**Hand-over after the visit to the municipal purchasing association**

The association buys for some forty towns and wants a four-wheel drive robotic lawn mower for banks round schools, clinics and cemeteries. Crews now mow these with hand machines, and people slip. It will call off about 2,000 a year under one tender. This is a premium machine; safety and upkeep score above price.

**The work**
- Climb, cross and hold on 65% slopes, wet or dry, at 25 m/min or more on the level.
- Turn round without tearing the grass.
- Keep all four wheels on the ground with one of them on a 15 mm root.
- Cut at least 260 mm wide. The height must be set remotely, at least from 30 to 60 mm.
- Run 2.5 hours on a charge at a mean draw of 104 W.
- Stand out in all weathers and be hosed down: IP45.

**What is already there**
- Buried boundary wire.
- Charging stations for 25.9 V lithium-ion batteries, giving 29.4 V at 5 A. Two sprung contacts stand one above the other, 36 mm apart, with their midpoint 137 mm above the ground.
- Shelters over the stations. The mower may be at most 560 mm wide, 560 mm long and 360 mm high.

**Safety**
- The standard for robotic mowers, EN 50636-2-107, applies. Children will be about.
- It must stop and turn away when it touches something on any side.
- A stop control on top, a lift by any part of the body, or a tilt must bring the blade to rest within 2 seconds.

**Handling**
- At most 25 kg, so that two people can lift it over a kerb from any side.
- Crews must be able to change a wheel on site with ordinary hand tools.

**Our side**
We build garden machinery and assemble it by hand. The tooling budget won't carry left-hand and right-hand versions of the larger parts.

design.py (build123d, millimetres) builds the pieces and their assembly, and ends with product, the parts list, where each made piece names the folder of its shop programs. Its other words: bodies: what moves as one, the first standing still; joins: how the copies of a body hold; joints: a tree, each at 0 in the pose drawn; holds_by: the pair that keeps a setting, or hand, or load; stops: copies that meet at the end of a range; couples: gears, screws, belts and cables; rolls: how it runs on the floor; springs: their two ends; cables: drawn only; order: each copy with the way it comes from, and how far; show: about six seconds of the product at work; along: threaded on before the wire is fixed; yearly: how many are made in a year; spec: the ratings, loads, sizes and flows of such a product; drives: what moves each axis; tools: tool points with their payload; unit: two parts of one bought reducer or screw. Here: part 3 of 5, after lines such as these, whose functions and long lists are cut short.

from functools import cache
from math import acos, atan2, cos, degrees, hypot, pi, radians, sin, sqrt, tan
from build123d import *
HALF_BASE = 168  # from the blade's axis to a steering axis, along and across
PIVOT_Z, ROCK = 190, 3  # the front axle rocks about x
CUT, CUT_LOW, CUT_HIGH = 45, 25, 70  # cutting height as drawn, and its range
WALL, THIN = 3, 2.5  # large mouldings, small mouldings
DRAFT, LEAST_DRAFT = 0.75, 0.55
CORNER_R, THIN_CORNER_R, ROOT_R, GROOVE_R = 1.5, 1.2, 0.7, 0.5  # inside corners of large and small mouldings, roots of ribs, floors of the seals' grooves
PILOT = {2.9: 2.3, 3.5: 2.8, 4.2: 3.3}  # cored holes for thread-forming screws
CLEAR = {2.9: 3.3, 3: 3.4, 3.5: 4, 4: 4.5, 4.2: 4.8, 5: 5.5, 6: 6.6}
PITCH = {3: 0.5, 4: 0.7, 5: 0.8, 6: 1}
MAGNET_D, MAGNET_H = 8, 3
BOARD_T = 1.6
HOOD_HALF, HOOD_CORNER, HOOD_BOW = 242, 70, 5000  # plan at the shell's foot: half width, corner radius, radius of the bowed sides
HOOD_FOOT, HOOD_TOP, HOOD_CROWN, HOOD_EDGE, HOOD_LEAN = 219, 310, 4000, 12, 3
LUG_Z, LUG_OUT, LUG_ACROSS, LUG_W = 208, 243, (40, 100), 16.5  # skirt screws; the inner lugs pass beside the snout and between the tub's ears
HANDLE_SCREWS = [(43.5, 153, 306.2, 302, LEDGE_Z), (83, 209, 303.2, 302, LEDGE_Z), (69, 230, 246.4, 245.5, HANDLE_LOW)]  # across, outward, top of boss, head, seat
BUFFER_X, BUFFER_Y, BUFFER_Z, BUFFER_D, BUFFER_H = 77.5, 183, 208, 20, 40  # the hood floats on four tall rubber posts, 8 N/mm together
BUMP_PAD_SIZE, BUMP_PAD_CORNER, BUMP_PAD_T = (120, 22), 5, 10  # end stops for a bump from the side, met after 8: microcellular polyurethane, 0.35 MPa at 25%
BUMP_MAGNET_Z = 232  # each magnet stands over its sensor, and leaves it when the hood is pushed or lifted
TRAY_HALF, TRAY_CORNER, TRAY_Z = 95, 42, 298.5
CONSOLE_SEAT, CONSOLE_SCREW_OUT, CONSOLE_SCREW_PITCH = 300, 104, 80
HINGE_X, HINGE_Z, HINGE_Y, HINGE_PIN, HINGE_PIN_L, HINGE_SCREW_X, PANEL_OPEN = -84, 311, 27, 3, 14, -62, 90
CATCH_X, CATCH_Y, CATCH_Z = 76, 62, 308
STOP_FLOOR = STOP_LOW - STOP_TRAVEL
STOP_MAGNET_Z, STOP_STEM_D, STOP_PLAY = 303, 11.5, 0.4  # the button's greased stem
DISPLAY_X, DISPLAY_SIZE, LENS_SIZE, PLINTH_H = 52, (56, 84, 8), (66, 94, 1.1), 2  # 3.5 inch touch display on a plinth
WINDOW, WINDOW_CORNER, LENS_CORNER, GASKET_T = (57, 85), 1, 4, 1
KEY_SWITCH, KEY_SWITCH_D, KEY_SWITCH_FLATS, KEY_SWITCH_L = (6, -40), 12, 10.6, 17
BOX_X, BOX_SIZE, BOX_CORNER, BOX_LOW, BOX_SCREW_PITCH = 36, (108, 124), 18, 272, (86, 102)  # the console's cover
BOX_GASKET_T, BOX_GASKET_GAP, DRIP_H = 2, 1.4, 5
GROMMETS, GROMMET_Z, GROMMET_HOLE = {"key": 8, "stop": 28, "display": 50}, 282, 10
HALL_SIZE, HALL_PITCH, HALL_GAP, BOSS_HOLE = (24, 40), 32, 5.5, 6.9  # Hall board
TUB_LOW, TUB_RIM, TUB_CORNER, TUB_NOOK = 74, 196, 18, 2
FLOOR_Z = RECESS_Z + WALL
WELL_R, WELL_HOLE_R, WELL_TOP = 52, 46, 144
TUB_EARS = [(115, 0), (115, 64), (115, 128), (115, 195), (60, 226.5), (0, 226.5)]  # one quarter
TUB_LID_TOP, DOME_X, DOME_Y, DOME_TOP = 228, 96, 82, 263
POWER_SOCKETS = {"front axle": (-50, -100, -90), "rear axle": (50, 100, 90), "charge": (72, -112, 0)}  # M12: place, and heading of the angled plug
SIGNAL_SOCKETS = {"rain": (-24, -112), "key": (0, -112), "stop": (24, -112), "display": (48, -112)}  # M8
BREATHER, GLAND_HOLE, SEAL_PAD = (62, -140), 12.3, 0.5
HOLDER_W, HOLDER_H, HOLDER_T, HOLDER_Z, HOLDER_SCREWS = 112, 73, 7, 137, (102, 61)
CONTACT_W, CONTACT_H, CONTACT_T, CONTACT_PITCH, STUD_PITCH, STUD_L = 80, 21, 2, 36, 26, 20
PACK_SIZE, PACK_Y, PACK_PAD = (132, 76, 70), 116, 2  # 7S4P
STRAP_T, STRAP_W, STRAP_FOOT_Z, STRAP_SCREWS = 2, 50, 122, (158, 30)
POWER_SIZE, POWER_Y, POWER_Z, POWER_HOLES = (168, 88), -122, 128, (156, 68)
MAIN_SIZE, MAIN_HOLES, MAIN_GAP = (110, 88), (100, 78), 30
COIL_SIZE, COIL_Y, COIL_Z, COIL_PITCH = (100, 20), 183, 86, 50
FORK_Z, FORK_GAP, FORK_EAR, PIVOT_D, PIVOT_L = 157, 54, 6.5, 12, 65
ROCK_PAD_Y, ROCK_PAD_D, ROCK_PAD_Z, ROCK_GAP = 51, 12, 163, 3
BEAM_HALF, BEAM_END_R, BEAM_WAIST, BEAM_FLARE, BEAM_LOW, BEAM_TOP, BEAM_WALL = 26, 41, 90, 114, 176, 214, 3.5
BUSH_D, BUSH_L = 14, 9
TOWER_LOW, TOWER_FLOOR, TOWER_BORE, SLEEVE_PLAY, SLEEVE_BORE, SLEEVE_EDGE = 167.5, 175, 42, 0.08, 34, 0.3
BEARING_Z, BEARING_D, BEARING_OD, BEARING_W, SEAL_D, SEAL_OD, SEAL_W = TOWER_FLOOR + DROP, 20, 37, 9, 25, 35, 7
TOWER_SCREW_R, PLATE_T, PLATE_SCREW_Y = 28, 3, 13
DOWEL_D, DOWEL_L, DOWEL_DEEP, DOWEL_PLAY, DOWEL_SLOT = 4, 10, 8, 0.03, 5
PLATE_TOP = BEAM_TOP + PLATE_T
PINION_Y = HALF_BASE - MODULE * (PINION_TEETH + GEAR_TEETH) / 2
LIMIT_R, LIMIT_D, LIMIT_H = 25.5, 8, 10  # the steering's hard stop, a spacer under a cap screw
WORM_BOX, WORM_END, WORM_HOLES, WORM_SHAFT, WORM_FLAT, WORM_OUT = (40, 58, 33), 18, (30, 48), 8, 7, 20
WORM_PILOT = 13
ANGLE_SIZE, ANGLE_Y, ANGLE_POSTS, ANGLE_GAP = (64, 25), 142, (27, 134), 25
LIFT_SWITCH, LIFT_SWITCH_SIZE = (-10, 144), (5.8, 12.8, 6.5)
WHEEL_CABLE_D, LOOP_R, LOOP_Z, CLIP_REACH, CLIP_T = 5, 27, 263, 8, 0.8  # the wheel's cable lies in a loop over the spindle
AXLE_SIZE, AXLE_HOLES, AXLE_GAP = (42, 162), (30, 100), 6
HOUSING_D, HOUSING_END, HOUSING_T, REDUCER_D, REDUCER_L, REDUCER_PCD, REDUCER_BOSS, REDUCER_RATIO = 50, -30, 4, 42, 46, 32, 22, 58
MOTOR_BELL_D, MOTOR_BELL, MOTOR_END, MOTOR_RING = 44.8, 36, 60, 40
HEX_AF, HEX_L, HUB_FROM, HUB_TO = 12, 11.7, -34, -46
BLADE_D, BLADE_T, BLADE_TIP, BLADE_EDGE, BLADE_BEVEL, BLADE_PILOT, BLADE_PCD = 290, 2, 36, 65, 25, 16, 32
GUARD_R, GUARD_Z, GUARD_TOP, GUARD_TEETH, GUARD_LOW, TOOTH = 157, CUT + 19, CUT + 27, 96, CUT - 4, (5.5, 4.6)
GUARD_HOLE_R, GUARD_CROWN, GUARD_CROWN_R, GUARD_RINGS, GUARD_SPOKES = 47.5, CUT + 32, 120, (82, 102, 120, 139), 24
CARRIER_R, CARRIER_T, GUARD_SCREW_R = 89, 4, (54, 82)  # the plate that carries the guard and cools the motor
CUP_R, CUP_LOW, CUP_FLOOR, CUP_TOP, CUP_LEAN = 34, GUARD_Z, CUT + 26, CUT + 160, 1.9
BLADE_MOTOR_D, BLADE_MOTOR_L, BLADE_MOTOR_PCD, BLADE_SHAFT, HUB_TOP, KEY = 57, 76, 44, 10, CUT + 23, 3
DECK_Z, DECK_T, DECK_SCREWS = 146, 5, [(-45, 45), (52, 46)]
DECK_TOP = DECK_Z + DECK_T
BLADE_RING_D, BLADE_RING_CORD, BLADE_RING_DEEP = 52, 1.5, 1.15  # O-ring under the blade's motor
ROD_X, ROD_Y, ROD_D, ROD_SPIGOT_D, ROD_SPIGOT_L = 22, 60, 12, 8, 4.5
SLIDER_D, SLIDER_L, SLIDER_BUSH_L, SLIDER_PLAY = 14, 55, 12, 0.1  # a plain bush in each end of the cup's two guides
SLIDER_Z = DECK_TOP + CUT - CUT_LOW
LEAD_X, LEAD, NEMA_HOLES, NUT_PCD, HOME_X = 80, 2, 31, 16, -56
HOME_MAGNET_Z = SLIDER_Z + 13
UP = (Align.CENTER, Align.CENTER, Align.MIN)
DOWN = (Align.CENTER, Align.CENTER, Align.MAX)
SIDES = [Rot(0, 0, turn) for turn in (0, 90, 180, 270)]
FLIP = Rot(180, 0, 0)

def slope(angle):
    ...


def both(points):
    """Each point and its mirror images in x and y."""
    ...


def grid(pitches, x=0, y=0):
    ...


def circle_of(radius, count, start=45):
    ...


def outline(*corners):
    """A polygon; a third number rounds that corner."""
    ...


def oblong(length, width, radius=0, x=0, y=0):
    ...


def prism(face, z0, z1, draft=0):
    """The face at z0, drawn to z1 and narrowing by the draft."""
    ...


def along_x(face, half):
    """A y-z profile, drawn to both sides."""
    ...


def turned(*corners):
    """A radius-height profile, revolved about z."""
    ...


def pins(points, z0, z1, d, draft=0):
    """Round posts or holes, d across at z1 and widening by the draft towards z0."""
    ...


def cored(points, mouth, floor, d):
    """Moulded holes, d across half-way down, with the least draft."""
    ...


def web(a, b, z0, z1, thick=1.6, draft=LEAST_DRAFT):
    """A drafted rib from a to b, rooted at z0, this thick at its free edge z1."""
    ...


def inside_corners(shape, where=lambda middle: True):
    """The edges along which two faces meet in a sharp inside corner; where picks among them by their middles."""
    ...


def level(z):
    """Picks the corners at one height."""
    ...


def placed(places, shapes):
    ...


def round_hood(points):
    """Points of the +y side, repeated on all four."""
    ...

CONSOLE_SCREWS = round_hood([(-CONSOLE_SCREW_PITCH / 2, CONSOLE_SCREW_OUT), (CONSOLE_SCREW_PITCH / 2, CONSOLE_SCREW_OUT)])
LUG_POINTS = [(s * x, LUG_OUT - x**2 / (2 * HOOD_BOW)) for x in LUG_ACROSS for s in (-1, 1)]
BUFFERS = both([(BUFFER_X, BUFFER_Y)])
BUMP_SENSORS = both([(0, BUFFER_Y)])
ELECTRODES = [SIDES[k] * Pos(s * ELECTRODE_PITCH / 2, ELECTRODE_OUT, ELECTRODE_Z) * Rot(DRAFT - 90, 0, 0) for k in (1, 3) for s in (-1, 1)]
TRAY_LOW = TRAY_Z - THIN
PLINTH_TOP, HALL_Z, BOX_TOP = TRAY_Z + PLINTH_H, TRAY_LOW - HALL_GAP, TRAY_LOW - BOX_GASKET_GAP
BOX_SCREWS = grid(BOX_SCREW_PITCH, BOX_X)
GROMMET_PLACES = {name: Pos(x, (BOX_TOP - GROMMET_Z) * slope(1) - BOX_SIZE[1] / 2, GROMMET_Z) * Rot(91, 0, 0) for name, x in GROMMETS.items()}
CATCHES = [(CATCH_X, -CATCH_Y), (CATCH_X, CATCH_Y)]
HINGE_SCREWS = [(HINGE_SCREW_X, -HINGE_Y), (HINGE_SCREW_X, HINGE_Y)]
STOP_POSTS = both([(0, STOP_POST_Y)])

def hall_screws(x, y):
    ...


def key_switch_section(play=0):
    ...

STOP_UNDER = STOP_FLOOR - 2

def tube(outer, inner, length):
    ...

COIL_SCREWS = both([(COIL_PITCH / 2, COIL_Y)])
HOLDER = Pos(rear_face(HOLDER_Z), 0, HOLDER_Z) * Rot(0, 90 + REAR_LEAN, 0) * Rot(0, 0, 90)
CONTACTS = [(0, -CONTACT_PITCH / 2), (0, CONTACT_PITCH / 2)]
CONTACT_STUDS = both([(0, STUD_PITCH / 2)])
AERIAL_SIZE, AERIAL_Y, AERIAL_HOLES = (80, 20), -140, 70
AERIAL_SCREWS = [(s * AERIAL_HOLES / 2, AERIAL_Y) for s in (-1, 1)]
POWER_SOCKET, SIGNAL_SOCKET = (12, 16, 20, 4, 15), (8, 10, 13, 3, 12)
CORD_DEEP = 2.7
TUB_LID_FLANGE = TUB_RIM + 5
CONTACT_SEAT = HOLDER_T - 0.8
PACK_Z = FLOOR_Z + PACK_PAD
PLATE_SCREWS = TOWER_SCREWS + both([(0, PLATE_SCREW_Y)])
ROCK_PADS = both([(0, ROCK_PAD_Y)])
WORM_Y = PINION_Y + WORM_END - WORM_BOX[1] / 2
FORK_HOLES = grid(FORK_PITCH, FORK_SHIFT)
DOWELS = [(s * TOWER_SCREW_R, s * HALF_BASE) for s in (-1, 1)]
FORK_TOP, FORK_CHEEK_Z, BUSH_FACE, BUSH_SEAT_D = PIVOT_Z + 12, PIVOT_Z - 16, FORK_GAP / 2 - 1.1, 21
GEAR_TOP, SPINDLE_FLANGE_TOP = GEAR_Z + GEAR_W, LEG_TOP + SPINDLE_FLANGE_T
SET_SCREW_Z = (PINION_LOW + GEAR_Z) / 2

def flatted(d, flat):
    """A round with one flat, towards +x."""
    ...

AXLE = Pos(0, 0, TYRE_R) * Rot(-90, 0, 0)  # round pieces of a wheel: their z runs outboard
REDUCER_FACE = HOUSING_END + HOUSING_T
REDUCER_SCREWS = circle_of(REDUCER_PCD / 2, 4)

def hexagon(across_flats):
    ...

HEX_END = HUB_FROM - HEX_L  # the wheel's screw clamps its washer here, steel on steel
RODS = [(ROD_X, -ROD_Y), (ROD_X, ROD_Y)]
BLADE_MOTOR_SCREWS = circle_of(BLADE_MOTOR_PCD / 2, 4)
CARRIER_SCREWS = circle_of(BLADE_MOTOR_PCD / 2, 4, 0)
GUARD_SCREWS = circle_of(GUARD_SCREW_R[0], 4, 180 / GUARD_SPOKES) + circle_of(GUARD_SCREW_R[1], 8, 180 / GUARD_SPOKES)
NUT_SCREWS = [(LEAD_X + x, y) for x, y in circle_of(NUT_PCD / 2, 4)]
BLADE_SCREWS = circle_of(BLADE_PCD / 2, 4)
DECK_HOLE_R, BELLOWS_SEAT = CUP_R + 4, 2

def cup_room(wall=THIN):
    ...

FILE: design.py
def cutter_cup_casting():
    under, collar = CUP_TOP - WALL, CUP_LOW + BELLOWS_SEAT
    half = [(LEAD_X + 12, 21, 6), (ROD_X + 14, ROD_Y + 4), (ROD_X - 10, ROD_Y + 4), (HOME_X - 9, 8, 6)]
    with BuildPart() as cup:  # its floor leads the motor's heat to the guard's carrier
        add(turned((0, CUP_LOW), (CUP_R - 5, CUP_LOW), (CUP_R - 5, collar), (CUP_R, collar), (CUP_R + CUP_LEAN, CUP_TOP), (0, CUP_TOP)))
        add(prism(outline(*half, *[(c[0], -c[1], *c[2:]) for c in half[::-1]]), CUP_TOP, under, 1))
        add(pins(RODS, CUP_TOP, SLIDER_Z, SLIDER_D + 5, 1) + pins(RODS, CUP_TOP, SLIDER_Z + SLIDER_L, SLIDER_D + 5.4, 1))
        ribs = [((31, s * 14), (LEAD_X + 4, s * 14), 14) for s in (-1, 1)] + [((ROD_X * 0.52, s * ROD_Y * 0.52), (ROD_X * 0.88, s * ROD_Y * 0.88), 28) for s in (-1, 1)]
        add([web(a, b, under + 1, under - deep, 2, 2) for a, b, deep in ribs])
        add(pins([(HOME_X, 0)], under + 1, HOME_MAGNET_Z, MAGNET_D + 3.5, 1))
        add([cup_room(), *pins(RODS, SLIDER_Z + SLIDER_L, CUP_TOP, SLIDER_D - 1.6, 1.3), *pins(RODS, SLIDER_Z, CUP_TOP, SLIDER_D - 1.6, 1)], mode=Mode.SUBTRACT)
        add(pins([(HOME_X, 0)], HOME_MAGNET_Z, HOME_MAGNET_Z + MAGNET_H, MAGNET_D + 0.1, 2) + pins([(HOME_X, 0)], HOME_MAGNET_Z, under, 6, 2), mode=Mode.SUBTRACT)
        add(pins([(0, 0)], CUP_LOW, CUP_FLOOR, 25.1, 2) + pins(BLADE_MOTOR_SCREWS, CUP_LOW, CUP_FLOOR, CLEAR[4] - 0.2, 2) + pins(CARRIER_SCREWS, CUP_LOW, CUP_FLOOR, 2.5, 2), mode=Mode.SUBTRACT)
        add(tube(BLADE_RING_D + 3.6, BLADE_RING_D - 0.4, BLADE_RING_DEEP).moved(Pos(0, 0, CUP_FLOOR - BLADE_RING_DEEP)), mode=Mode.SUBTRACT)
        add(pins([(LEAD_X, 0)], under, CUP_TOP, 10.5, 2) + pins(NUT_SCREWS, under, CUP_TOP, CLEAR[3], 2), mode=Mode.SUBTRACT)
    return cup.part


def make_cutter_cup():
    with BuildPart() as cup:
        add(cutter_cup_casting())
        add(pins(RODS, SLIDER_Z, SLIDER_Z + SLIDER_L, SLIDER_D) + pins(CARRIER_SCREWS, CUP_LOW, CUP_FLOOR, 4), mode=Mode.SUBTRACT)
    return cup.part


def make_guard_carrier():
    with BuildPart() as carrier:  # its underside lies in the blade's wind
        with BuildSketch():
            Circle(CARRIER_R)
            for points, d in (([(0, 0)], HUB_NECK_D + 2), (BLADE_MOTOR_SCREWS, 8.5), (CARRIER_SCREWS, CLEAR[4]), (GUARD_SCREWS, CLEAR[4.2])):
                with Locations(*points):
                    Circle(d / 2, mode=Mode.SUBTRACT)
        extrude(amount=CARRIER_T)
    return carrier.part


def make_blade_guard():
    top, step = GUARD_Z + THIN, 360 / GUARD_SPOKES
    tooth = prism(oblong(*TOOTH, 0, GUARD_R - TOOTH[0] / 2), GUARD_Z, GUARD_LOW, 1.5)
    rings = [turned((r - 0.9, top - 1), (r + 0.9, top - 1), (r + 0.7, GUARD_CROWN), (r - 0.7, GUARD_CROWN)) for r in (GUARD_HOLE_R + 1.2, *GUARD_RINGS)]
    spokes = [web((start, 0), (GUARD_R - 1, 0), top - 1, GUARD_CROWN, 1.6).moved(Rot(0, 0, step * (k + lead))) for start, lead in ((GUARD_HOLE_R + 1.2, 0.5), (GUARD_RINGS[1], 0)) for k in range(GUARD_SPOKES)]
    fall = turned((GUARD_CROWN_R + 2, GUARD_CROWN), (GUARD_R - THIN - 2, GUARD_TOP), (GUARD_R + 1, GUARD_TOP), (GUARD_R + 1, GUARD_CROWN + 1), (GUARD_CROWN_R + 2, GUARD_CROWN + 1))
    with BuildPart() as guard:
        add(turned((GUARD_HOLE_R, GUARD_Z), (GUARD_R + 0.2, GUARD_Z), (GUARD_R, GUARD_TOP), (GUARD_R - THIN, GUARD_TOP), (GUARD_R - THIN - 0.2, top), (GUARD_HOLE_R, top)))
        add(rings + spokes)
        add(fall, mode=Mode.SUBTRACT)  # the ribs fall towards the rim
        fillet(inside_corners(guard.part, lambda p: level(top)(p) and hypot(p.X, p.Y) > GUARD_HOLE_R + 1), ROOT_R)
        add(placed([Rot(0, 0, 360 * k / GUARD_TEETH) for k in range(GUARD_TEETH)], [tooth]) + pins(GUARD_SCREWS, top - 1, GUARD_CROWN, 8.4, DRAFT))
        drains = [at for r in (*[ring - 4.5 for ring in GUARD_RINGS[1:]], GUARD_R - 10) for at in circle_of(r, 2 * GUARD_SPOKES, step / 4)[:: 2 if r < GUARD_RINGS[1] else 1]]
        add(cored(GUARD_SCREWS, GUARD_Z, GUARD_CROWN, PILOT[4.2]) + pins(drains, GUARD_Z, top, 3.5), mode=Mode.SUBTRACT)
    return guard.part


HUB_FLANGE_D, HUB_FLANGE_TOP, HUB_NECK_D = 44, CUT + BLADE_T + 8, 22
HUB_PROFILE = [(HUB_NECK_D / 2 - 0.5, HUB_TOP), (HUB_NECK_D / 2, HUB_TOP - 0.5), (HUB_NECK_D / 2, HUB_FLANGE_TOP), (HUB_FLANGE_D / 2, HUB_FLANGE_TOP),
               (HUB_FLANGE_D / 2, CUT + BLADE_T), (BLADE_PILOT / 2 - 0.05, CUT + BLADE_T), (BLADE_PILOT / 2 - 0.05, CUT + 0.3), (BLADE_PILOT / 2 - 0.35, CUT)]
KEYWAY_TO = BLADE_SHAFT / 2 + 1.4


def make_blade_hub():
    with BuildPart() as hub:  # keyway DIN 6885
        add(turned((BLADE_SHAFT / 2, HUB_TOP), *HUB_PROFILE, (BLADE_SHAFT / 2, CUT)))
        add([prism(oblong(KEYWAY_TO, KEY, 0, KEYWAY_TO / 2), CUT, HUB_TOP), *pins(BLADE_SCREWS, CUT, HUB_FLANGE_TOP, 5)], mode=Mode.SUBTRACT)
    return hub.part


BLADE_REACH = sqrt((BLADE_D / 2) ** 2 - (BLADE_TIP / 2) ** 2)


def blade_blank():
    arm = [(BLADE_REACH - BLADE_EDGE - 6, -BLADE_TIP / 2, 30), (BLADE_REACH, -BLADE_TIP / 2), (BLADE_REACH, BLADE_TIP / 2), (BLADE_REACH - BLADE_EDGE - 6, BLADE_TIP / 2, 30), (26, 26, 20)]
    with BuildPart() as blank:  # a four-pointed star
        with BuildSketch():
            add(outline(*[(*tuple((side * Pos(*c[:2])).position)[:2], *c[2:]) for side in SIDES for c in arm]))
            Circle(BLADE_PILOT / 2, mode=Mode.SUBTRACT)
            with Locations(*BLADE_SCREWS):
                Circle(CLEAR[5] / 2, mode=Mode.SUBTRACT)
        extrude(amount=BLADE_T)
    return blank.part


def make_blade():
    run = BLADE_T / slope(BLADE_BEVEL)
    bevel = along_x(outline((-BLADE_TIP / 2 - run, -BLADE_T), (-BLADE_TIP / 2 - run, BLADE_T), (run - BLADE_TIP / 2, BLADE_T)), BLADE_EDGE / 2 + 1).moved(Pos(BLADE_REACH - BLADE_EDGE / 2 + 1, 0))
    with BuildPart() as blade:
        add(blade_blank())
        add(placed(SIDES, [bevel]), mode=Mode.SUBTRACT)
    return blade.part


# ================================================================ boards, bare
MAIN_Z, AXLE_Z, ANGLE_Z = POWER_Z + BOARD_T + MAIN_GAP, PLATE_TOP + AXLE_GAP, PLATE_TOP + ANGLE_GAP
# size, mounting holes
BOARDS = {
    "power": (POWER_SIZE, grid(POWER_HOLES) + grid(MAIN_HOLES)),
    "main": (MAIN_SIZE, grid(MAIN_HOLES)),
    "axle": (AXLE_SIZE, grid(AXLE_HOLES)),
    "angle": (ANGLE_SIZE, [(s * ANGLE_POSTS[0], ANGLE_POSTS[1] - ANGLE_Y) for s in (-1, 1)]),
    "coil": (COIL_SIZE, both([(COIL_PITCH / 2, 0)])),
    "hall": (HALL_SIZE, hall_screws(0, 0)),
}
BOARD_HOLE, BOARD_CORNER = 3.2, 2
# where the plugs sit on each board
PLUGS = {
    "power": {"battery": (-64, 33), "front axle": (-77, 12), "front bus": (-65, 5), "blade": (-74, -14), "blade sensors": (-71.5, -27.4), "height": (63, 36), "charge": (72, 10),
              "rear axle": (77, -5), "rear bus": (66, -12), "key": (66, -22), "main": (0, -36)},
    "main": {"rain": (-31, 10), "stop": (0, 10), "display": (31, 10), "home": (-34, 38), "coil 2": (-20, 38), "bump 2": (-6, 38), "coil 1": (-34, -38), "bump 1": (34, -38), "power": (0, -36), "antenna": (40, 34)},
    "axle": {"supply": (13.3, -72.7), "bus": (-10, -65),
             **{f"{name} {n}": (s * x, s * y) for n, s in ((1, -1), (2, 1)) for name, (x, y) in {"wheel": (0, 73), "halls": (17, 61), "angle": (-16.5, 59.1), "steer": (13, 76)}.items()}},
    "angle": {"axle": (2, -6)},
    "coil": {"main": (0, 0)},
    "hall": {"main": (8, 0)},
}
# holes for the pegs of the wheels' plugs (Molex Micro-Fit 3.0) and of the blade's (Molex Mega-Fit)
PEG_D, WHEEL_PEG, BLADE_PEG = 3, 1.74, (2.33, 8.02)
PEGS = {"axle": both([(0, PLUGS["axle"]["wheel 2"][1] + WHEEL_PEG)]), "power": [(PLUGS["power"]["blade"][0] + BLADE_PEG[0], PLUGS["power"]["blade"][1] + s * BLADE_PEG[1]) for s in (-1, 1)]}


def bare_board(kind):
    size, holes = BOARDS[kind]
    with BuildPart() as board:
        with BuildSketch():
            RectangleRounded(*size, BOARD_CORNER)
            with Locations(*holes):
                Circle(BOARD_HOLE / 2, mode=Mode.SUBTRACT)
            for peg in PEGS.get(kind, ()):
                with Locations(peg):
                    Circle(PEG_D / 2, mode=Mode.SUBTRACT)
        extrude(amount=BOARD_T)
    return board.part


def make_power_board():
    return bare_board("power")


def make_main_board():
    return bare_board("main")


def make_axle_board():
    return bare_board("axle")


def make_angle_board():
    return bare_board("angle")


def make_coil_board():
    return bare_board("coil")


def make_hall_board():
    return bare_board("hall")


# ================================================================ bought parts
HEADS = {"ISO4762": {3: (5.5, 3), 4: (7, 4), 5: (8.5, 5), 6: (10, 6)}, "ISO7380": {3: (5.7, 1.65), 4: (7.6, 2.2), 5: (9.5, 2.75), 6: (10.5, 3.3)},
         "TAPPING": {2.9: (5.5, 2.4), 3.5: (6.6, 2.9), 4.2: (8, 3.5)}}

@cache
def make_screw(standard, d, length):
    r, high = HEADS[standard][d][0] / 2, HEADS[standard][d][1]
    tip = [(0.1 * d, -length), (d / 2, 0.8 * d - length)] if standard == "TAPPING" else [(0.38 * d, -length), (d / 2, 0.12 * d - length)]
    crown = {"ISO4762": [(r, 0.9 * high), (0.9 * r, high)], "ISO7380": [(r, 0.15 * high), (0.8 * r, 0.62 * high), (0.42 * r, high)], "TAPPING": [(r, 0.58 * high), (0.65 * r, high)]}[standard]
    with BuildPart() as screw:
        add(turned((0, -length), *tip, (d / 2, 0), (r, 0), *crown, (0, high)))
        add(prism(hexagon(d * (0.8 if standard == "ISO4762" else 0.6)), high, 0.4 * high), mode=Mode.SUBTRACT)
    return screw.part


def make_flange_screw():
    """ISO 7380-2, M5 x 12."""
    with BuildPart() as screw:
        add(make_screw("ISO7380", 5, 12))
        add(turned((2.5, 0), (5.9, 0), (5.9, 1), (2.5, 1)))
    return screw.part


def make_set_screw():
    with BuildPart() as screw:
        add(turned((0, -6), (1.5, -6), (2, -5.5), (2, 0), (0, 0)))
        add(prism(hexagon(2), 0, -2), mode=Mode.SUBTRACT)
    return screw.part


def make_nut(d, flats, high):
    with BuildPart() as nut:
        add(prism(hexagon(flats), 0, high))
        Cylinder(d / 2, high, align=UP, mode=Mode.SUBTRACT)
    return nut.part


def make_nylon_nut(d, flats, high, collar):
    with BuildPart() as nut:
        add(make_nut(d, flats, high))
        add(turned((d / 2, high), (0.47 * flats, high), (0.4 * flats, high + collar), (d / 2, high + collar)))
    return nut.part


def make_pin(d, length):
    with BuildPart() as pin:
        Cylinder(d / 2, length, align=UP)
        chamfer(pin.edges().filter_by(GeomType.CIRCLE), min(0.1 * d, 0.1 * length))
    return pin.part


def make_hinge_pin():
    """Its grooves swell the middle third."""
    r, end, swell = HINGE_PIN / 2, HINGE_PIN_L / 2, HINGE_PIN_L / 6
    half = [(r + 0.04, swell - 0.3), (r, swell), (r, end - 0.3), (r - 0.3, end), (0, end)]
    return turned(*half, *[(x, -z) for x, z in half[::-1]])


def make_standoff(length):
    with BuildPart() as standoff:
        add(prism(hexagon(5.5), 0, length))
        Cylinder(1.5, 6, align=DOWN)
        add(pins([(0, 0)], length, length - min(length - 0.5, 7), 3), mode=Mode.SUBTRACT)
    return standoff.part


def make_weld_stud():
    return turned((0, 0), (2.75, 0), (2.75, -0.8), (2, -0.8), (2, -STUD_L), (0, -STUD_L))


TERMINAL_T, TERMINAL_L = 0.8, 17


def make_ring_terminal(d):
    barrel = 0.55 * d
    with BuildPart() as terminal:
        Cylinder(d, TERMINAL_T, align=UP)
        with Locations((6, 0, 0)):
            Box(8, 3, TERMINAL_T, align=UP)
        with Locations(Location((TERMINAL_L - 4, 0, barrel + 0.1), (0, 90, 0))):
            Cylinder(barrel, 8)
        Cylinder(d / 2 + 0.15, TERMINAL_T, align=UP, mode=Mode.SUBTRACT)
    return terminal.part


def make_gland():
    with BuildPart() as gland:
        add(turned((3.1, -8), (6, -8), (6, 7), (8.3, 7), (8.3, 17, 3), (6, 22), (3.1, 22)))
        add(prism(hexagon(15) - hexagon(9), 0, 3.5))
    return gland.part


FLANGE_CORD, FLANGE_GROOVE = 1, (1.3, 0.78)  # the O-ring under the flange of a socket or of the breather


def flange_groove(neck):
    return tube(neck + 2 * FLANGE_GROOVE[0], neck, FLANGE_GROOVE[1])


def make_grommet(bore):
    """For a wall of 2.5, whose outside is z = 0."""
    r, neck = bore / 2, GROMMET_HOLE / 2
    return turned((r, 2), (neck + 1.5, 2), (neck + 1.5, 0), (neck, 0), (neck, -THIN), (neck + 1.5, -THIN), (neck + 1, -THIN - 2), (r, -THIN - 2))


def make_key_switch():
    with BuildPart() as switch:
        add(turned((0, 0), (8, 0), (8, 2), (7, 3), (0, 3)))
        add(prism(key_switch_section(), 0, -KEY_SWITCH_L))
        with Locations(*[(x, 0, -KEY_SWITCH_L) for x in (-2.5, 2.5)]):
            Box(0.5, 2, 3, align=DOWN)
        add(pins([(0, 0)], 3, -10, 8.1), mode=Mode.SUBTRACT)
    return switch.part


def make_key_barrel():
    with BuildPart() as barrel:
        add(pins([(0, 0)], -9.95, 3, 8))
        add(prism(oblong(5, 1.4), 3, -8), mode=Mode.SUBTRACT)
    return barrel.part


def make_lift_switch():
    """Hangs from z = 0, with its lever pressed 2 up by the steering gear; the leg's drop sets it free."""
    wide, long, high = LIFT_SWITCH_SIZE
    low, tip = GEAR_TOP - ANGLE_Z, long / 2 + 2
    with BuildPart() as switch:
        Box(wide, long, high, align=DOWN)
        add(along_x(outline((1 - long / 2, 0.1 - high), (1 - long / 2, -0.4 - high), (tip - 1, low), (tip, low), (tip, low + 0.4), (tip - 1, low + 0.4), (2 - long / 2, -0.1 - high), (2 - long / 2, 0.1 - high)), 1.5))
    return switch.part


def make_cable_clip():
    """Its screw is at the origin, and its loop runs along y."""
    r = WHEEL_CABLE_D / 2 + CLIP_T
    with BuildPart() as clip:
        add(prism(oblong(CLIP_REACH + 3.5, 6, 0, (3.5 - CLIP_REACH) / 2), 0, 2 * CLIP_T))
        with Locations(Pos(-CLIP_REACH, 0, r + 0.05) * Rot(90, 0, 0)):
            Cylinder(r, 6)
            Cylinder(WHEEL_CABLE_D / 2, 6, mode=Mode.SUBTRACT)
        Cylinder(CLEAR[3] / 2, 2 * CLIP_T, align=UP, mode=Mode.SUBTRACT)
    return clip.part


def make_breather():
    with BuildPart() as breather:
        add(turned((3, -8), (6, -8), (6, 3), (7.8, 3), (7.8, 7, 1.5), (0, 7), (0, 4), (3, 4)))
        add(prism(hexagon(17) - hexagon(9), 0, 3))
        add(flange_groove(12), mode=Mode.SUBTRACT)
    return breather.part


SOLDER_END = 3.5


def make_socket(mate, neck, flange, face, tail):
    floor = face - mate / 2 - 3
    with BuildPart() as socket:
        add(turned((0, -tail - SOLDER_END), (mate / 4, -tail - SOLDER_END), (mate / 4, -tail), (neck / 2, -tail), (neck / 2, 0), (flange / 2, 0), (flange / 2, face), (mate / 2, face), (mate / 2, floor), (0, floor)))
        add(flange_groove(neck), mode=Mode.SUBTRACT)
    return socket.part


POWER_REACH, POWER_BEND, POWER_ARM, SIGNAL_REACH, SIGNAL_L = 8.5, 26, 29, 6.5, 43


def make_power_plug():
    r = 9.5
    with BuildPart() as plug:
        add(turned((0, 0), (6, 0), (6, POWER_REACH), (10, POWER_REACH), (10, 14), (r, 14), (r, POWER_BEND + r, r - 1), (0, POWER_BEND + r)))
        add(turned((0, 0), (r - 0.8, 0), (r - 0.8, POWER_ARM, 2), (0, POWER_ARM)).moved(Pos(0, 0, POWER_BEND) * Rot(0, 90, 0)))
    return plug.part


def make_signal_plug():
    return turned((0, 0), (4, 0), (4, SIGNAL_REACH), (5, SIGNAL_REACH), (5, 11), (6.25, 11), (6.25, SIGNAL_L, 2), (0, SIGNAL_L))


def make_lip_seal(d, outer, wide):
    """Its closed side stands on z = 0."""
    r, big = d / 2, outer / 2
    return turned((r + 0.6, 0), (big, 0), (big, wide), (big - 1.2, wide), (big - 1.2, 1.4), (r + 1.8, 1.4), (r + 1.8, wide - 1.5), (r + 0.6, wide - 1.5), (r, wide - 2.5), (r + 0.6, wide - 4))


def make_o_ring(bore, cord_d):
    with BuildPart() as ring:
        Torus((bore + cord_d) / 2, cord_d / 2)
    return ring.part


MOTOR_RING_D = 41


def make_pivot_bush():
    return turned((PIVOT_D / 2 + 0.03, 1), (10, 1), (10, 0), (BUSH_D / 2, 0), (BUSH_D / 2, 1 - BUSH_L), (PIVOT_D / 2 + 0.03, 1 - BUSH_L))


def make_lock_nut():
    with BuildPart() as nut:
        add(turned((10, 0), (13, 0), (16, 1.5), (16, 6), (10, 6)))
        with PolarLocations(16, 4):
            Box(4, 4, 12, mode=Mode.SUBTRACT)
    return nut.part


def make_buffer():
    with BuildPart() as buffer:
        Cylinder(BUFFER_D / 2, BUFFER_H, align=UP)
        add(pins([(0, 0)], 0, 6.5, 6) + pins([(0, 0)], BUFFER_H, BUFFER_H - 6.5, 6), mode=Mode.SUBTRACT)
    return buffer.part


def make_worm_gearbox():
    wide, long, high = WORM_BOX
    middle = WORM_END - long / 2
    with BuildPart() as box:
        add(prism(oblong(wide, long, 3, 0, middle), 0, -high))
        Cylinder(WORM_PILOT / 2, PLATE_T - 0.5, align=UP)
        motor = turned((0, 0), (15.75, 0), (15.75, 52, 1.5), (6.3, 52), (6.3, 54.4), (0, 54.4))
        add(motor.moved(Pos(0, WORM_END - long, -high / 2) * Rot(90, 0, 0)))
        with Locations(*[(s * 10.4, WORM_END - long - 54, -high / 2) for s in (-1, 1)]):
            Box(0.5, 4.5, 2.8)
        add(pins([(0, 0)], PLATE_T, -high, WORM_SHAFT + 0.1) + pins(grid(WORM_HOLES, 0, middle), 0, -6, 4), mode=Mode.SUBTRACT)
    return box.part


def make_worm_shaft():
    with BuildPart() as shaft:
        add(pins([(0, 0)], -WORM_BOX[2], 3, WORM_SHAFT))
        add(prism(flatted(WORM_SHAFT, WORM_FLAT), 3, WORM_OUT))
    return shaft.part


REDUCER_BACK = REDUCER_FACE + REDUCER_L
MOTOR_LEAD_AT = MOTOR_END - 5


def make_wheel_stator():
    r, bell = REDUCER_D / 2, MOTOR_BELL_D / 2
    with BuildPart() as stator:
        add(turned((2.6, REDUCER_BACK), (r, REDUCER_BACK), (r, MOTOR_BELL), (bell, MOTOR_BELL), (bell, MOTOR_RING - 1.6), (MOTOR_RING_D / 2, MOTOR_RING - 1.6), (MOTOR_RING_D / 2, MOTOR_RING + 1.6),
                   (bell, MOTOR_RING + 1.6), (bell, MOTOR_END, 2), (0, MOTOR_END), (0, MOTOR_END - 3), (2.6, MOTOR_END - 3), (2.6, MOTOR_END - 8), (11, MOTOR_END - 8), (11, REDUCER_BACK + 5), (2.6, REDUCER_BACK + 5)))
    return stator.part


def make_wheel_rotor():
    return turned((0, REDUCER_BACK - 8), (2.55, REDUCER_BACK - 8), (2.55, REDUCER_BACK + 6), (10.5, REDUCER_BACK + 6), (10.5, MOTOR_END - 9), (2.55, MOTOR_END - 9), (2.55, MOTOR_END - 3.2), (0, MOTOR_END - 3.2))


def make_reducer_ring():
    r, boss = REDUCER_D / 2, REDUCER_BOSS / 2
    with BuildPart() as ring:
        add(turned((7.55, REDUCER_FACE - 2.5), (boss, REDUCER_FACE - 2.5), (boss, REDUCER_FACE), (r, REDUCER_FACE), (r, REDUCER_BACK), (17.5, REDUCER_BACK), (17.5, REDUCER_FACE + 16), (7.55, REDUCER_FACE + 16)))
        add(pins(REDUCER_SCREWS, REDUCER_FACE, REDUCER_FACE + 8, 4), mode=Mode.SUBTRACT)
    return ring.part


def make_reducer_output():
    with BuildPart() as output:
        add(turned((0, HUB_FROM), (7.5, HUB_FROM), (7.5, REDUCER_FACE + 16.2), (17, REDUCER_FACE + 16.2), (17, REDUCER_BACK - 0.5), (3, REDUCER_BACK - 0.5), (3, REDUCER_BACK - 8.5), (0, REDUCER_BACK - 8.5)))
        add(prism(hexagon(HEX_AF), HUB_FROM, HEX_END))
        add(pins([(0, 0)], HUB_TO, HUB_TO + 14, 6), mode=Mode.SUBTRACT)
    return output.part


def make_blade_stator():
    r, top = BLADE_MOTOR_D / 2, CUP_FLOOR + BLADE_MOTOR_L
    with BuildPart() as stator:
        add(turned((6.05, CUP_FLOOR - 2), (12.5, CUP_FLOOR - 2), (12.5, CUP_FLOOR), (r, CUP_FLOOR), (r, top, 2), (0, top), (0, top - 4), (5.05, top - 4), (5.05, top - 12), (15, top - 12), (15, CUP_FLOOR + 12), (6.05, CUP_FLOOR + 12)))
        add(pins(BLADE_MOTOR_SCREWS, CUP_FLOOR, CUP_FLOOR + 10, 4), mode=Mode.SUBTRACT)
    return stator.part


KEY_Z, KEY_L = CUT + 5, 14


def make_blade_rotor():
    r, top = BLADE_SHAFT / 2 - 0.01, CUP_FLOOR + BLADE_MOTOR_L
    with BuildPart() as rotor:
        add(turned((0, CUT + 0.5), (r - 0.4, CUT + 0.5), (r, CUT + 1), (r, HUB_TOP), (6, HUB_TOP), (6, CUP_FLOOR + 12.5), (14.4, CUP_FLOOR + 12.5), (14.4, top - 12.5), (5, top - 12.5), (5, top - 4.2), (0, top - 4.2)))
        add([prism(oblong(KEY + 1, KEY, 0, BLADE_SHAFT / 2 + 0.2), KEY_Z, KEY_Z + KEY_L), *pins([(0, 0)], CUT, CUT + 13, 5)], mode=Mode.SUBTRACT)
    return rotor.part


def make_key():
    with BuildPart() as key:
        Box(KEY, KEY - 0.025, KEY_L, align=UP)  # h9
    return key.part


def make_stepper():
    with BuildPart() as stepper:
        Box(42.3, 42.3, 34, align=DOWN)
        chamfer(stepper.edges().filter_by(Axis.Z), 4.5)
        Cylinder(11, 2, align=UP)
        with Locations((0, -24, -29)):
            Box(16, 6, 8)
        add(pins([(0, 0)], 2, -30, 8.1) + pins(grid((NEMA_HOLES, NEMA_HOLES)), 0, -4.5, 3), mode=Mode.SUBTRACT)
    return stepper.part


def make_lead_screw():
    with BuildPart() as screw:
        add(pins([(0, 0)], -29.9, 100, 8))
    return screw.part


def make_lead_nut():
    with BuildPart() as nut:
        add(turned((4, 0), (11, 0), (11, -3.5), (5.1, -3.5), (5.1, -15), (4, -15)))
        add(pins(circle_of(NUT_PCD / 2, 4), 0, -3.5, 3), mode=Mode.SUBTRACT)
    return nut.part


def make_bellows():
    low, high, inner, outer, folds = CUP_LOW, DECK_Z, CUP_R + 2.5, WELL_HOLE_R - 1.5, 6
    zigzag = [(outer if k % 2 else inner + 1, low + 4 + (high - low - 9) * k / (2 * folds)) for k in range(2 * folds + 1)]
    return turned((CUP_R - 4.8, low), (inner + 1, low), *zigzag, (inner + 2.5, high - BELLOWS_SEAT - 0.4), (WELL_R + 2, high - BELLOWS_SEAT - 0.4), (WELL_R + 2, high), (inner + 1, high),
                  *[(r - 1.4, z) for r, z in zigzag[::-1]], (inner - 0.4, low + BELLOWS_SEAT + 0.4), (CUP_R - 4.8, low + BELLOWS_SEAT + 0.4))


def make_battery():
    with BuildPart() as pack:
        Box(*PACK_SIZE, align=UP)
        fillet(pack.edges().filter_by(Axis.Z), 9)
    return pack.part


def make_aerial():
    with BuildPart() as aerial:
        Box(*AERIAL_SIZE, BOARD_T, align=UP)
        with GridLocations(AERIAL_HOLES, 0, 2, 1):
            Hole(BOARD_HOLE / 2)
    return aerial.part


def make_display():
    with BuildPart() as display:
        add(prism(oblong(*LENS_SIZE[:2], LENS_CORNER), 0, LENS_SIZE[2]))
        Box(*DISPLAY_SIZE, align=DOWN)
    return display.part


# ================================================================ where each copy stands, and what it moves with
HERE = Location()
AXLES = [Pos(-HALF_BASE, 0), Pos(HALF_BASE, 0) * SIDES[2]]
AXLE_BODIES = ["front axle", "frame"]
ENDS = [axle * turn for axle in AXLES for turn in (SIDES[2], SIDES[0])]  # y runs outboard
CORNERS = [end * Pos(0, HALF_BASE) for end in ENDS]
HUBS = [corner * AXLE for corner in CORNERS]
PINIONS = [end * Pos(0, PINION_Y) for end in ENDS]
NAMES = ["front left", "front right", "rear right", "rear left"]
END_BODIES = [body for body in AXLE_BODIES for _ in (1, 2)]
SLEEVE_BODIES, LEG_BODIES, WHEEL_BODIES, ROTOR_BODIES, PINION_BODIES = ([f"{name} {link}" for name in NAMES] for link in ("sleeve", "leg", "wheel", "rotor", "pinion"))

# frames in which copies repeat, each with its body
ON_FRAME, ON_CARRIAGE, ON_BLADE, ON_PANEL, ON_BUTTON = ([(body, HERE)] for body in ("frame", "carriage", "blade", "panel lid", "stop button"))
ON_HOLDER = [("frame", HOLDER)]
ON_SIDES = [("frame", side) for side in SIDES]
ON_AXLES, ON_ENDS = list(zip(AXLE_BODIES, AXLES)), list(zip(END_BODIES, ENDS))
ON_TOWERS, ON_SLEEVES, ON_LEGS = (list(zip(bodies, CORNERS)) for bodies in (END_BODIES, SLEEVE_BODIES, LEG_BODIES))
ON_DRIVES, ON_WHEELS, ON_ROTORS = (list(zip(bodies, HUBS)) for bodies in (LEG_BODIES, WHEEL_BODIES, ROTOR_BODIES))
ON_PINIONS = list(zip(PINION_BODIES, PINIONS))
ON_FORKS = [("frame", axle) for axle in AXLES]

PIECES, PLACES, BODIES = {}, {}, {"frame": []}


def upright(points, z):
    return [Pos(x, y, z) for x, y in points]


def hanging(points, z):
    return [Pos(x, y, z) * FLIP for x, y in points]


def enter(name, entry, frames, places):
    PIECES[name], PLACES[name] = entry, []
    for body, frame in frames:
        for place in places or [HERE]:
            PLACES[name].append(frame * place)
            BODIES.setdefault(body, []).append(f"{name}-{len(PLACES[name])}")


def made(name, material, finish, frames, places=None, **more):
    enter(name, {"folder": name.lower().replace(" ", "_"), "material": material, "finish": finish, **more}, frames, places)


def bought(name, sold_as, frames, places=None, **more):
    enter(name, {"bought": sold_as, **more}, frames, places)


def thread(d, z0, z1, points=((0, 0),), male=False, pitch=None):
    return [{"male": male, "d": d, "pitch": pitch or PITCH[d], "from": [x, y, z0], "to": [x, y, z1]} for x, y in points]


def sold(material, finish, grams, *threads):
    return {"material": material, "finish": finish, "grams": grams, **({"threads": sum(threads, [])} if threads else {})}


BLACK, CAST = "#17181b plastic", "aluminium A380"
MIDDLE = [(0, 0)]
# Machine screws in the wet are stainless, and so is the one length of 4.2 thread-forming screw; the smaller ones are zinc plated. Metal threads without a nylon-insert nut are set with thread locker.
STAINLESS, BLACKENED = ({"material": "stainless steel 304", "finish": finish} for finish in ("stainless steel", "blackened steel"))
HANDLE_POINTS = [Pos(s * x, y, head) for x, y, _, head, _ in HANDLE_SCREWS for s in (-1, 1)]
BEHIND_ELECTRODES = [at * Pos(0, 0, -WALL) * FLIP for at in ELECTRODES]
ON_FOOT_WALL = Pos(0, HOOD_HALF - WALL, HOOD_FOOT) * Rot(HOOD_LEAN, 0, 0)
BUMP_Z, HOME_GAP = TUB_LID_TOP - WALL - HALL_GAP, 3
HALL_PLACES = [Pos(0, 0, HALL_Z) * FLIP, *[Pos(x, y, BUMP_Z) * Rot(0, 0, 90) * FLIP for x, y in BUMP_SENSORS], Pos(HOME_X, 0, DECK_TOP + HOME_GAP) * SIDES[2]]
SOCKETS = {**{name: Pos(x, y, TUB_LID_TOP) * Rot(0, 0, turn) for name, (x, y, turn) in POWER_SOCKETS.items()}, **{name: Pos(*at, TUB_LID_TOP) for name, at in SIGNAL_SOCKETS.items()}}
POWER_PLUG, SIGNAL_PLUG, UNDER_LID = Pos(0, 0, POWER_SOCKET[3] - POWER_REACH), Pos(0, 0, SIGNAL_SOCKET[3] - SIGNAL_REACH), Pos(0, 0, -WALL) * FLIP
STUD_PLACES = [Pos(x, y, -WALL) * FLIP * SIDES[2] for x, y in CONTACT_STUDS]

# hood: it floats on its posts, and rises 3.5 on them when the mower is carried by the handles; it is listed with the frame
made("Shell", "ASA", "#f1eff0 plastic", ON_FRAME)
made("Handle", "PA6-GF30", "#1e1f24 plastic", ON_SIDES)
bought("Handle screw", "TAPPING 3.5x22", ON_SIDES, HANDLE_POINTS)
made("Bumper band", "TPU", "#34363d plastic", ON_FRAME)
made("Bumper skirt", "PP", "#202126 plastic", ON_FRAME)
bought("Skirt screw", "TAPPING 2.9x9.5", ON_FRAME, hanging(round_hood(LUG_POINTS), LUG_Z - THIN))
made("Bump pad", "foam", "black foam", ON_FRAME, [SIDES[k] * ON_FOOT_WALL * Pos(0, -BUMP_PAD_SIZE[1] / 2) for k in (0, 2)])
bought("Rain electrode", "ISO7380 M3x6", ON_FRAME, ELECTRODES, **STAINLESS)
bought("Electrode terminal", "insulated ring lug for M3, 0.5 mm2", ON_FRAME, [at * Rot(0, 0, -90) for at in BEHIND_ELECTRODES], **sold("copper", "tin", 0.6))
bought("Electrode nut", "ISO4032 M3", ON_FRAME, [at * Pos(0, 0, TERMINAL_T) * SIDES[1] for at in BEHIND_ELECTRODES], **STAINLESS)
bought("Bump magnet", "MAGNET 8x3", ON_FRAME, upright(BUMP_SENSORS, BUMP_MAGNET_Z))
bought("Buffer", "rubber buffer mount 20 x 40 M6, two tapped holes, 45 Shore A", ON_FRAME, upright(BUFFERS, BUFFER_Z), **sold("rubber", "black rubber", 24, thread(6, 0, 6), thread(6, BUFFER_H, BUFFER_H - 6)))
bought("Buffer seal", "bonded seal M6, 6.7 x 11 x 1, nitrile, 400 bar", ON_FRAME, hanging(BUFFERS, BUFFER_Z - WALL - SEAL_PAD), **sold("zinc steel", "zinc steel", 0.35))
bought("Buffer screw", "ISO7380 M6x10", ON_FRAME, hanging(BUFFERS, BUFFER_Z - WALL - SEAL_PAD - 1), **STAINLESS)
bought("Hood screw", "ISO7380 M6x8", ON_FRAME, upright(BUFFERS, BUFFER_Z + BUFFER_H + WALL), **STAINLESS)

# console, panel lid, stop button
made("Console", "ASA", "#a9a9b0 plastic", ON_FRAME)
bought("Console screw", "TAPPING 2.9x9.5", ON_FRAME, hanging(CONSOLE_SCREWS, CONSOLE_SEAT - WALL))
made("Display gasket", "foam", "black foam", ON_FRAME, [Pos(DISPLAY_X, 0, PLINTH_TOP)])
bought("Display", "touch display module 3.5 inch with cover lens, 5 V 0.7 W", ON_FRAME, [Pos(DISPLAY_X, 0, PLINTH_TOP + GASKET_T)], **sold("glass", "black plastic", 55))
MAIN_SWITCH = "key switch 12 mm, on-off, 30 V 2 A, IP67 with its panel seal, key withdrawn in both positions"
bought("Key switch", MAIN_SWITCH, ON_FRAME, upright([KEY_SWITCH], TRAY_Z), **sold("zinc", "chrome", 10, thread(KEY_SWITCH_D, 0, -10, male=True, pitch=1)))
bought("Key barrel", MAIN_SWITCH, [("key barrel", HERE)], upright([KEY_SWITCH], TRAY_Z), **sold("brass", "chrome", 4))
bought("Key switch nut", "thin panel nut M12x1, hexagon 14, 2.5 thick, brass", ON_FRAME, hanging([KEY_SWITCH], TRAY_LOW), **sold("brass", "nickel", 1.3, thread(KEY_SWITCH_D, 0, 2.5, pitch=1)))
made("Console gasket", "foam", "black foam", ON_FRAME, [Pos(BOX_X, 0, TRAY_LOW - BOX_GASKET_T)])
made("Console cover", "PP", BLACK, ON_FRAME)
bought("Console cover screw", "TAPPING 2.9x9.5", ON_FRAME, hanging(BOX_SCREWS, BOX_LOW))
bought("Console grommet", f"slit rubber grommet for a hole of {GROMMET_HOLE}, a wall of {THIN} and a cable of 3.5, EPDM", ON_FRAME, list(GROMMET_PLACES.values()), **sold("rubber EPDM", "black rubber", 0.7))
bought("Catch magnet", "MAGNET 8x3", ON_FRAME, upright(CATCHES, CATCH_Z - MAGNET_H - 0.2))
made("Hinge block", "PA6-GF30", BLACK, ON_FRAME)
bought("Hinge screw", "TAPPING 2.9x9.5", ON_FRAME, hanging(HINGE_SCREWS, TRAY_LOW))
bought("Hinge pin", f"centre-grooved pin {HINGE_PIN} x {HINGE_PIN_L}, stainless, ISO 8742", ON_FRAME, [Pos(HINGE_X, s * HINGE_Y, HINGE_Z) * Rot(-90 * s, 0, 0) for s in (-1, 1)], **sold("stainless steel", "stainless steel", 0.8))
made("Panel lid", "ASA", "#8a6e68 plastic", ON_PANEL)
bought("Lid magnet", "MAGNET 8x3", ON_PANEL, upright(CATCHES, CATCH_Z + 0.2))
made("Stop spring", "stainless steel 304", "stainless steel", ON_PANEL, upright(STOP_POSTS, STOP_FLOOR))
made("Stop button", "ASA", "#e2362b plastic", ON_BUTTON)
bought("Stop magnet", "MAGNET 8x3", ON_BUTTON, [Pos(0, 0, STOP_MAGNET_Z)])
bought("Stop washer", "large or penny washer ISO7093 M3, 9 x 0.8, zinc steel", ON_BUTTON, hanging(STOP_POSTS, STOP_UNDER), **sold("mild steel", "zinc steel", 0.35))
bought("Stop screw", "TAPPING 2.9x9.5", ON_BUTTON, hanging(STOP_POSTS, STOP_UNDER - 0.8))

# tub
made("Tub", "PP-GF30", BLACK, ON_FRAME)
made("Tub lid", "PP-GF30", BLACK, ON_FRAME)
bought("Tub seal", "endless round cord seal 3.5 mm, EPDM, 50 Shore A", ON_FRAME, [Pos(0, 0, TUB_RIM + CORD_DEEP / 2)], **sold("rubber EPDM", "black rubber", 14))
bought("Tub screw", "TAPPING 3.5x16", ON_FRAME, upright(both(TUB_EARS), TUB_LID_FLANGE))
GLAND_NUT = ("thin panel nut M12x1.5, hexagon 15, 2.8 thick, brass", sold("brass", "nickel", 2.3, thread(12, 0, 2.8, pitch=1.5)))
bought("Breather", "membrane vent plug M12x1.5, IP67", ON_FRAME, upright([BREATHER], TUB_LID_TOP), **sold("nylon", "black plastic", 2, thread(12, 0, -8, male=True, pitch=1.5)))
bought("Breather nut", GLAND_NUT[0], ON_FRAME, hanging([BREATHER], TUB_LID_TOP - WALL), **GLAND_NUT[1])
POWER_PLACES, SIGNAL_PLACES = ([SOCKETS[name] for name in names] for names in (POWER_SOCKETS, SIGNAL_SOCKETS))
bought("Power socket", "circular connector M12 L, 5 pins, panel, front mount, 63 V, 16 A", ON_FRAME, POWER_PLACES, **sold("brass", "nickel", 21, thread(16, 0, -15, male=True, pitch=1.5), thread(12, 4, -5, pitch=1)))
bought("Power socket nut", "thin panel nut M16x1.5, hexagon 19, 3 thick, brass", ON_FRAME, [at * UNDER_LID for at in POWER_PLACES], **sold("brass", "nickel", 2.8, thread(16, 0, 3, pitch=1.5)))
bought("Power plug", "circular cable plug M12 L, 5 pins, angled, 63 V, 16 A", ON_FRAME, [at * POWER_PLUG for at in POWER_PLACES], **sold("nylon and brass", "black plastic", 23, thread(12, 0, POWER_REACH, male=True, pitch=1)))
# The key's lead carries the battery's voltage, so its connector has three pins and mates with none of its neighbours.
for part, pin_count, volts, names in (("Signal", 4, 30, ("rain", "stop", "display")), ("Key", 3, 60, ("key",))):
    bought(f"{part} socket", f"circular connector M8 A, {pin_count} pins, panel, front mount, {volts} V, 3 A", ON_FRAME, [SOCKETS[name] for name in names],
           **sold("brass", "nickel", 6.3, thread(10, 0, -12, male=True, pitch=0.75), thread(8, 3, -4, pitch=1)))
    bought(f"{part} plug", f"circular cable plug M8 A, {pin_count} pins, straight, {volts} V, 3 A", ON_FRAME, [SOCKETS[name] * SIGNAL_PLUG for name in names],
           **sold("nylon and brass", "black plastic", 6, thread(8, 0, SIGNAL_REACH, male=True, pitch=1)))
bought("Signal socket nut", "thin panel nut M10x0.75, hexagon 12, 2.5 thick, brass", ON_FRAME, [at * UNDER_LID for at in SIGNAL_PLACES], **sold("brass", "nickel", 1, thread(10, 0, 2.5, pitch=0.75)))
for part, neck, places in (("Breather", 12, PLACES["Breather"]), ("Power socket", POWER_SOCKET[1], POWER_PLACES), ("Signal socket", SIGNAL_SOCKET[1], SIGNAL_PLACES)):
    bought(f"{part} seal", f"ORING {neck}x{FLANGE_CORD}", ON_FRAME, [at * Pos(0, 0, FLANGE_GROOVE[1] / 2) for at in places])
made("Contact holder", "ASA", BLACK, ON_HOLDER)
bought("Holder screw", "ISO7380 M3x16", ON_HOLDER, upright(grid(HOLDER_SCREWS), HOLDER_T), **STAINLESS)
bought("Holder nut", "ISO10511 M3", ON_HOLDER, hanging(grid(HOLDER_SCREWS), -WALL), **STAINLESS)
made("Contact plate", "stainless steel 304", "stainless steel", ON_HOLDER, upright(CONTACTS, CONTACT_SEAT))
bought("Contact stud", f"weld stud M4 x {STUD_L}, ISO 13918 PT, stainless", ON_HOLDER, upright(CONTACT_STUDS, CONTACT_SEAT), **sold("stainless steel 304", "stainless steel", 2.1, thread(4, -1.5, -STUD_L, male=True)))
bought("Contact nut", "ISO4032 M4", ON_HOLDER, STUD_PLACES, **STAINLESS)
bought("Contact terminal", "insulated ring lug for M4, 1.5 mm2", ON_HOLDER, [at * Pos(0, 0, 3.2) for at in STUD_PLACES], **sold("copper", "tin", 1))
bought("Terminal nut", "ISO10511 M4", ON_HOLDER, [at * Pos(0, 0, 3.2 + TERMINAL_T) for at in STUD_PLACES], **STAINLESS)
made("Battery pad", "foam", "black foam", ON_FRAME, [Pos(0, PACK_Y, FLOOR_Z)])
bought("Battery", "lithium-ion battery pack 25.9 V 13 Ah, 7S4P, with protection board and thermistor", ON_FRAME, [Pos(0, PACK_Y, PACK_Z)], **sold("lithium-ion cells in a sleeve", "blue plastic", 1700))
made("Battery strap", "aluminium 5052-H32", "aluminium", ON_FRAME, [Pos(0, PACK_Y)])
bought("Strap screw", "TAPPING 4.2x16", ON_FRAME, upright(grid(STRAP_SCREWS, 0, PACK_Y), STRAP_FOOT_Z + STRAP_T), **STAINLESS)


# boards; all are lacquered against damp after placing
def standoff(length):
    return f"brass board pillar M3, male-female, {length} long", sold("brass", "brass", round(0.2 * length + 0.2, 1), thread(3, 0, -6, male=True), thread(3, length, length - min(length - 0.5, 7)))


MAIN_POSTS = grid(MAIN_HOLES, 0, POWER_Y)
made("Power board", "FR4", "green", ON_FRAME, [Pos(0, POWER_Y, POWER_Z)])
bought("Power board screw", "TAPPING 2.9x9.5", ON_FRAME, upright(grid(POWER_HOLES, 0, POWER_Y), POWER_Z + BOARD_T))
bought("Main standoff", standoff(MAIN_GAP)[0], ON_FRAME, upright(MAIN_POSTS, POWER_Z + BOARD_T), **standoff(MAIN_GAP)[1])
bought("Standoff nut", "ISO4032 M3", ON_FRAME, hanging(MAIN_POSTS, POWER_Z))
made("Main board", "FR4", "green", ON_FRAME, [Pos(0, POWER_Y, MAIN_Z)])
bought("Main board screw", "ISO7380 M3x6", ON_FRAME, upright(MAIN_POSTS, MAIN_Z + BOARD_T))
bought("Aerial", "LTE strip antenna 80 x 20, with U.FL lead", ON_FRAME, hanging([(0, AERIAL_Y)], BUMP_Z), **sold("FR4", "black plastic", 5))
bought("Aerial screw", "TAPPING 2.9x8", ON_FRAME, hanging(AERIAL_SCREWS, BUMP_Z - BOARD_T))
made("Coil board", "FR4", "green", ON_FRAME, upright(both([(0, COIL_Y)]), COIL_Z))
bought("Coil board screw", "TAPPING 2.9x9.5", ON_FRAME, upright(COIL_SCREWS, COIL_Z + BOARD_T))
made("Hall board", "FR4", "green", ON_FRAME, HALL_PLACES)
bought("Hall board screw", "TAPPING 2.9x8", ON_FRAME, [at * Pos(x, y, BOARD_T) for at in HALL_PLACES[:3] for x, y in hall_screws(0, 0)])
bought("Home spacer", "round spacer M3 x 3, bore 3.2, outside 6, nylon", ON_FRAME, upright(hall_screws(HOME_X, 0), DECK_TOP), **sold("nylon", "white plastic", 0.1))
bought("Home screw", "ISO7380 M3x10", ON_FRAME, upright(hall_screws(HOME_X, 0), DECK_TOP + HOME_GAP + BOARD_T))

# axles
LOWER_AND_UPPER = upright(MIDDLE, BEARING_Z) + upright(MIDDLE, BEAM_TOP - BEARING_W)
SPINDLE_BEARING = "sealed ball bearing 6904-2RS, 20 x 37 x 9"
WORM = "worm gear motor type 5840, 24 V 15 W, 30 rpm, 1.8 N m, self-locking"
made("Pivot fork", CAST, "aluminium", ON_FORKS)
bought("Fork screw", "flanged button head screw M5 x 12, ISO 7380-2, stainless", ON_FORKS, hanging(FORK_HOLES, FORK_Z - WALL), **sold("stainless steel 304", "stainless steel", 3, thread(5, 0, -12, male=True)))
bought("Pivot pin", f"ISO2338 {PIVOT_D}x{PIVOT_L}", ON_FORKS, [Pos(-PIVOT_L / 2, 0, PIVOT_Z) * Rot(0, 90, 0)], **STAINLESS)

bought("Lock spacer", "round spacer M5 x 3, bore 5.3, outside 10, aluminium", ON_FORKS[1:], upright(ROCK_PADS, ROCK_PAD_Z), **sold("aluminium", "aluminium", 0.5))
bought("Lock screw", "ISO4762 M5x16", ON_FORKS[1:], hanging(ROCK_PADS, FORK_Z), **STAINLESS)
made("Axle beam", CAST, "black paint", ON_AXLES)
bought("Pivot bush", "flanged plain bush 12 x 14 x 9, flange 20, plastic", ON_AXLES, [Pos(s * BUSH_FACE, 0, PIVOT_Z) * Rot(0, 90 * s, 0) for s in (-1, 1)], **sold("bearing plastic", "grey plastic", 0.8))
bought("Spindle seal", "rotary shaft seal 25 x 35 x 7, type A, nbr", ON_TOWERS, [Pos(0, 0, TOWER_LOW)], **sold("rubber", "black rubber", 7))
made("Bearing sleeve", "aluminium 6061-T6", "dark grey anodised aluminium", ON_SLEEVES, [Pos(0, 0, BEARING_Z)])
bought("Spindle bearing", SPINDLE_BEARING, ON_SLEEVES, LOWER_AND_UPPER, **sold("bearing steel", "ground steel", 25))
bought("Spindle bearing inner ring", SPINDLE_BEARING, ON_LEGS, LOWER_AND_UPPER, **sold("bearing steel", "ground steel", 12))
made("Inner spacer", "aluminium 6061-T6", "aluminium", ON_LEGS, [Pos(0, 0, BEARING_Z + BEARING_W)])
made("Motor plate", "aluminium 5052-H32", "aluminium", ON_AXLES, [Pos(0, 0, BEAM_TOP)])
bought("Plate dowel", f"ISO2338 {DOWEL_D}x{DOWEL_L}", ON_AXLES, upright(DOWELS, PLATE_TOP - DOWEL_L))
bought("Plate screw", "ISO7380 M4x10", ON_AXLES, upright(PLATE_SCREWS, PLATE_TOP))
bought("Limit spacer", f"aluminium round spacer M4 x {LIMIT_H}, plain, outside {LIMIT_D}", ON_TOWERS, [Pos(0, LIMIT_R, PLATE_TOP)], **sold("aluminium", "aluminium", 0.5))
bought("Limit screw", "ISO4762 M4x20", ON_TOWERS, [Pos(0, LIMIT_R, PLATE_TOP + LIMIT_H)])
bought("Steering motor", WORM, ON_ENDS, [Pos(0, PINION_Y, BEAM_TOP)], **sold("zinc and steel", "zinc steel", 390, thread(4, 0, -6, grid(WORM_HOLES, 0, WORM_Y - PINION_Y))))
bought("Steering motor shaft", WORM, ON_PINIONS, [Pos(0, 0, BEAM_TOP)], **sold("steel", "steel", 19))
bought("Steering motor screw", "ISO7380 M4x8", ON_ENDS, upright(grid(WORM_HOLES, 0, WORM_Y), PLATE_TOP))
made("Steering pinion", "sintered steel", "dark grey steel", ON_PINIONS)
bought("Pinion set screw", "ISO4026 M4x6", ON_PINIONS, [Pos(WORM_FLAT - WORM_SHAFT / 2 + 6, 0, SET_SCREW_Z) * Rot(0, 90, 0)])
made("Steering gear", "sintered steel", "dark grey steel", ON_LEGS)
bought("Lock nut", "bearing lock nut KM4, M20 x 1", ON_LEGS, [Pos(0, 0, GEAR_TOP)], **sold("steel", "steel", 19, thread(20, 0, 6, pitch=1)))
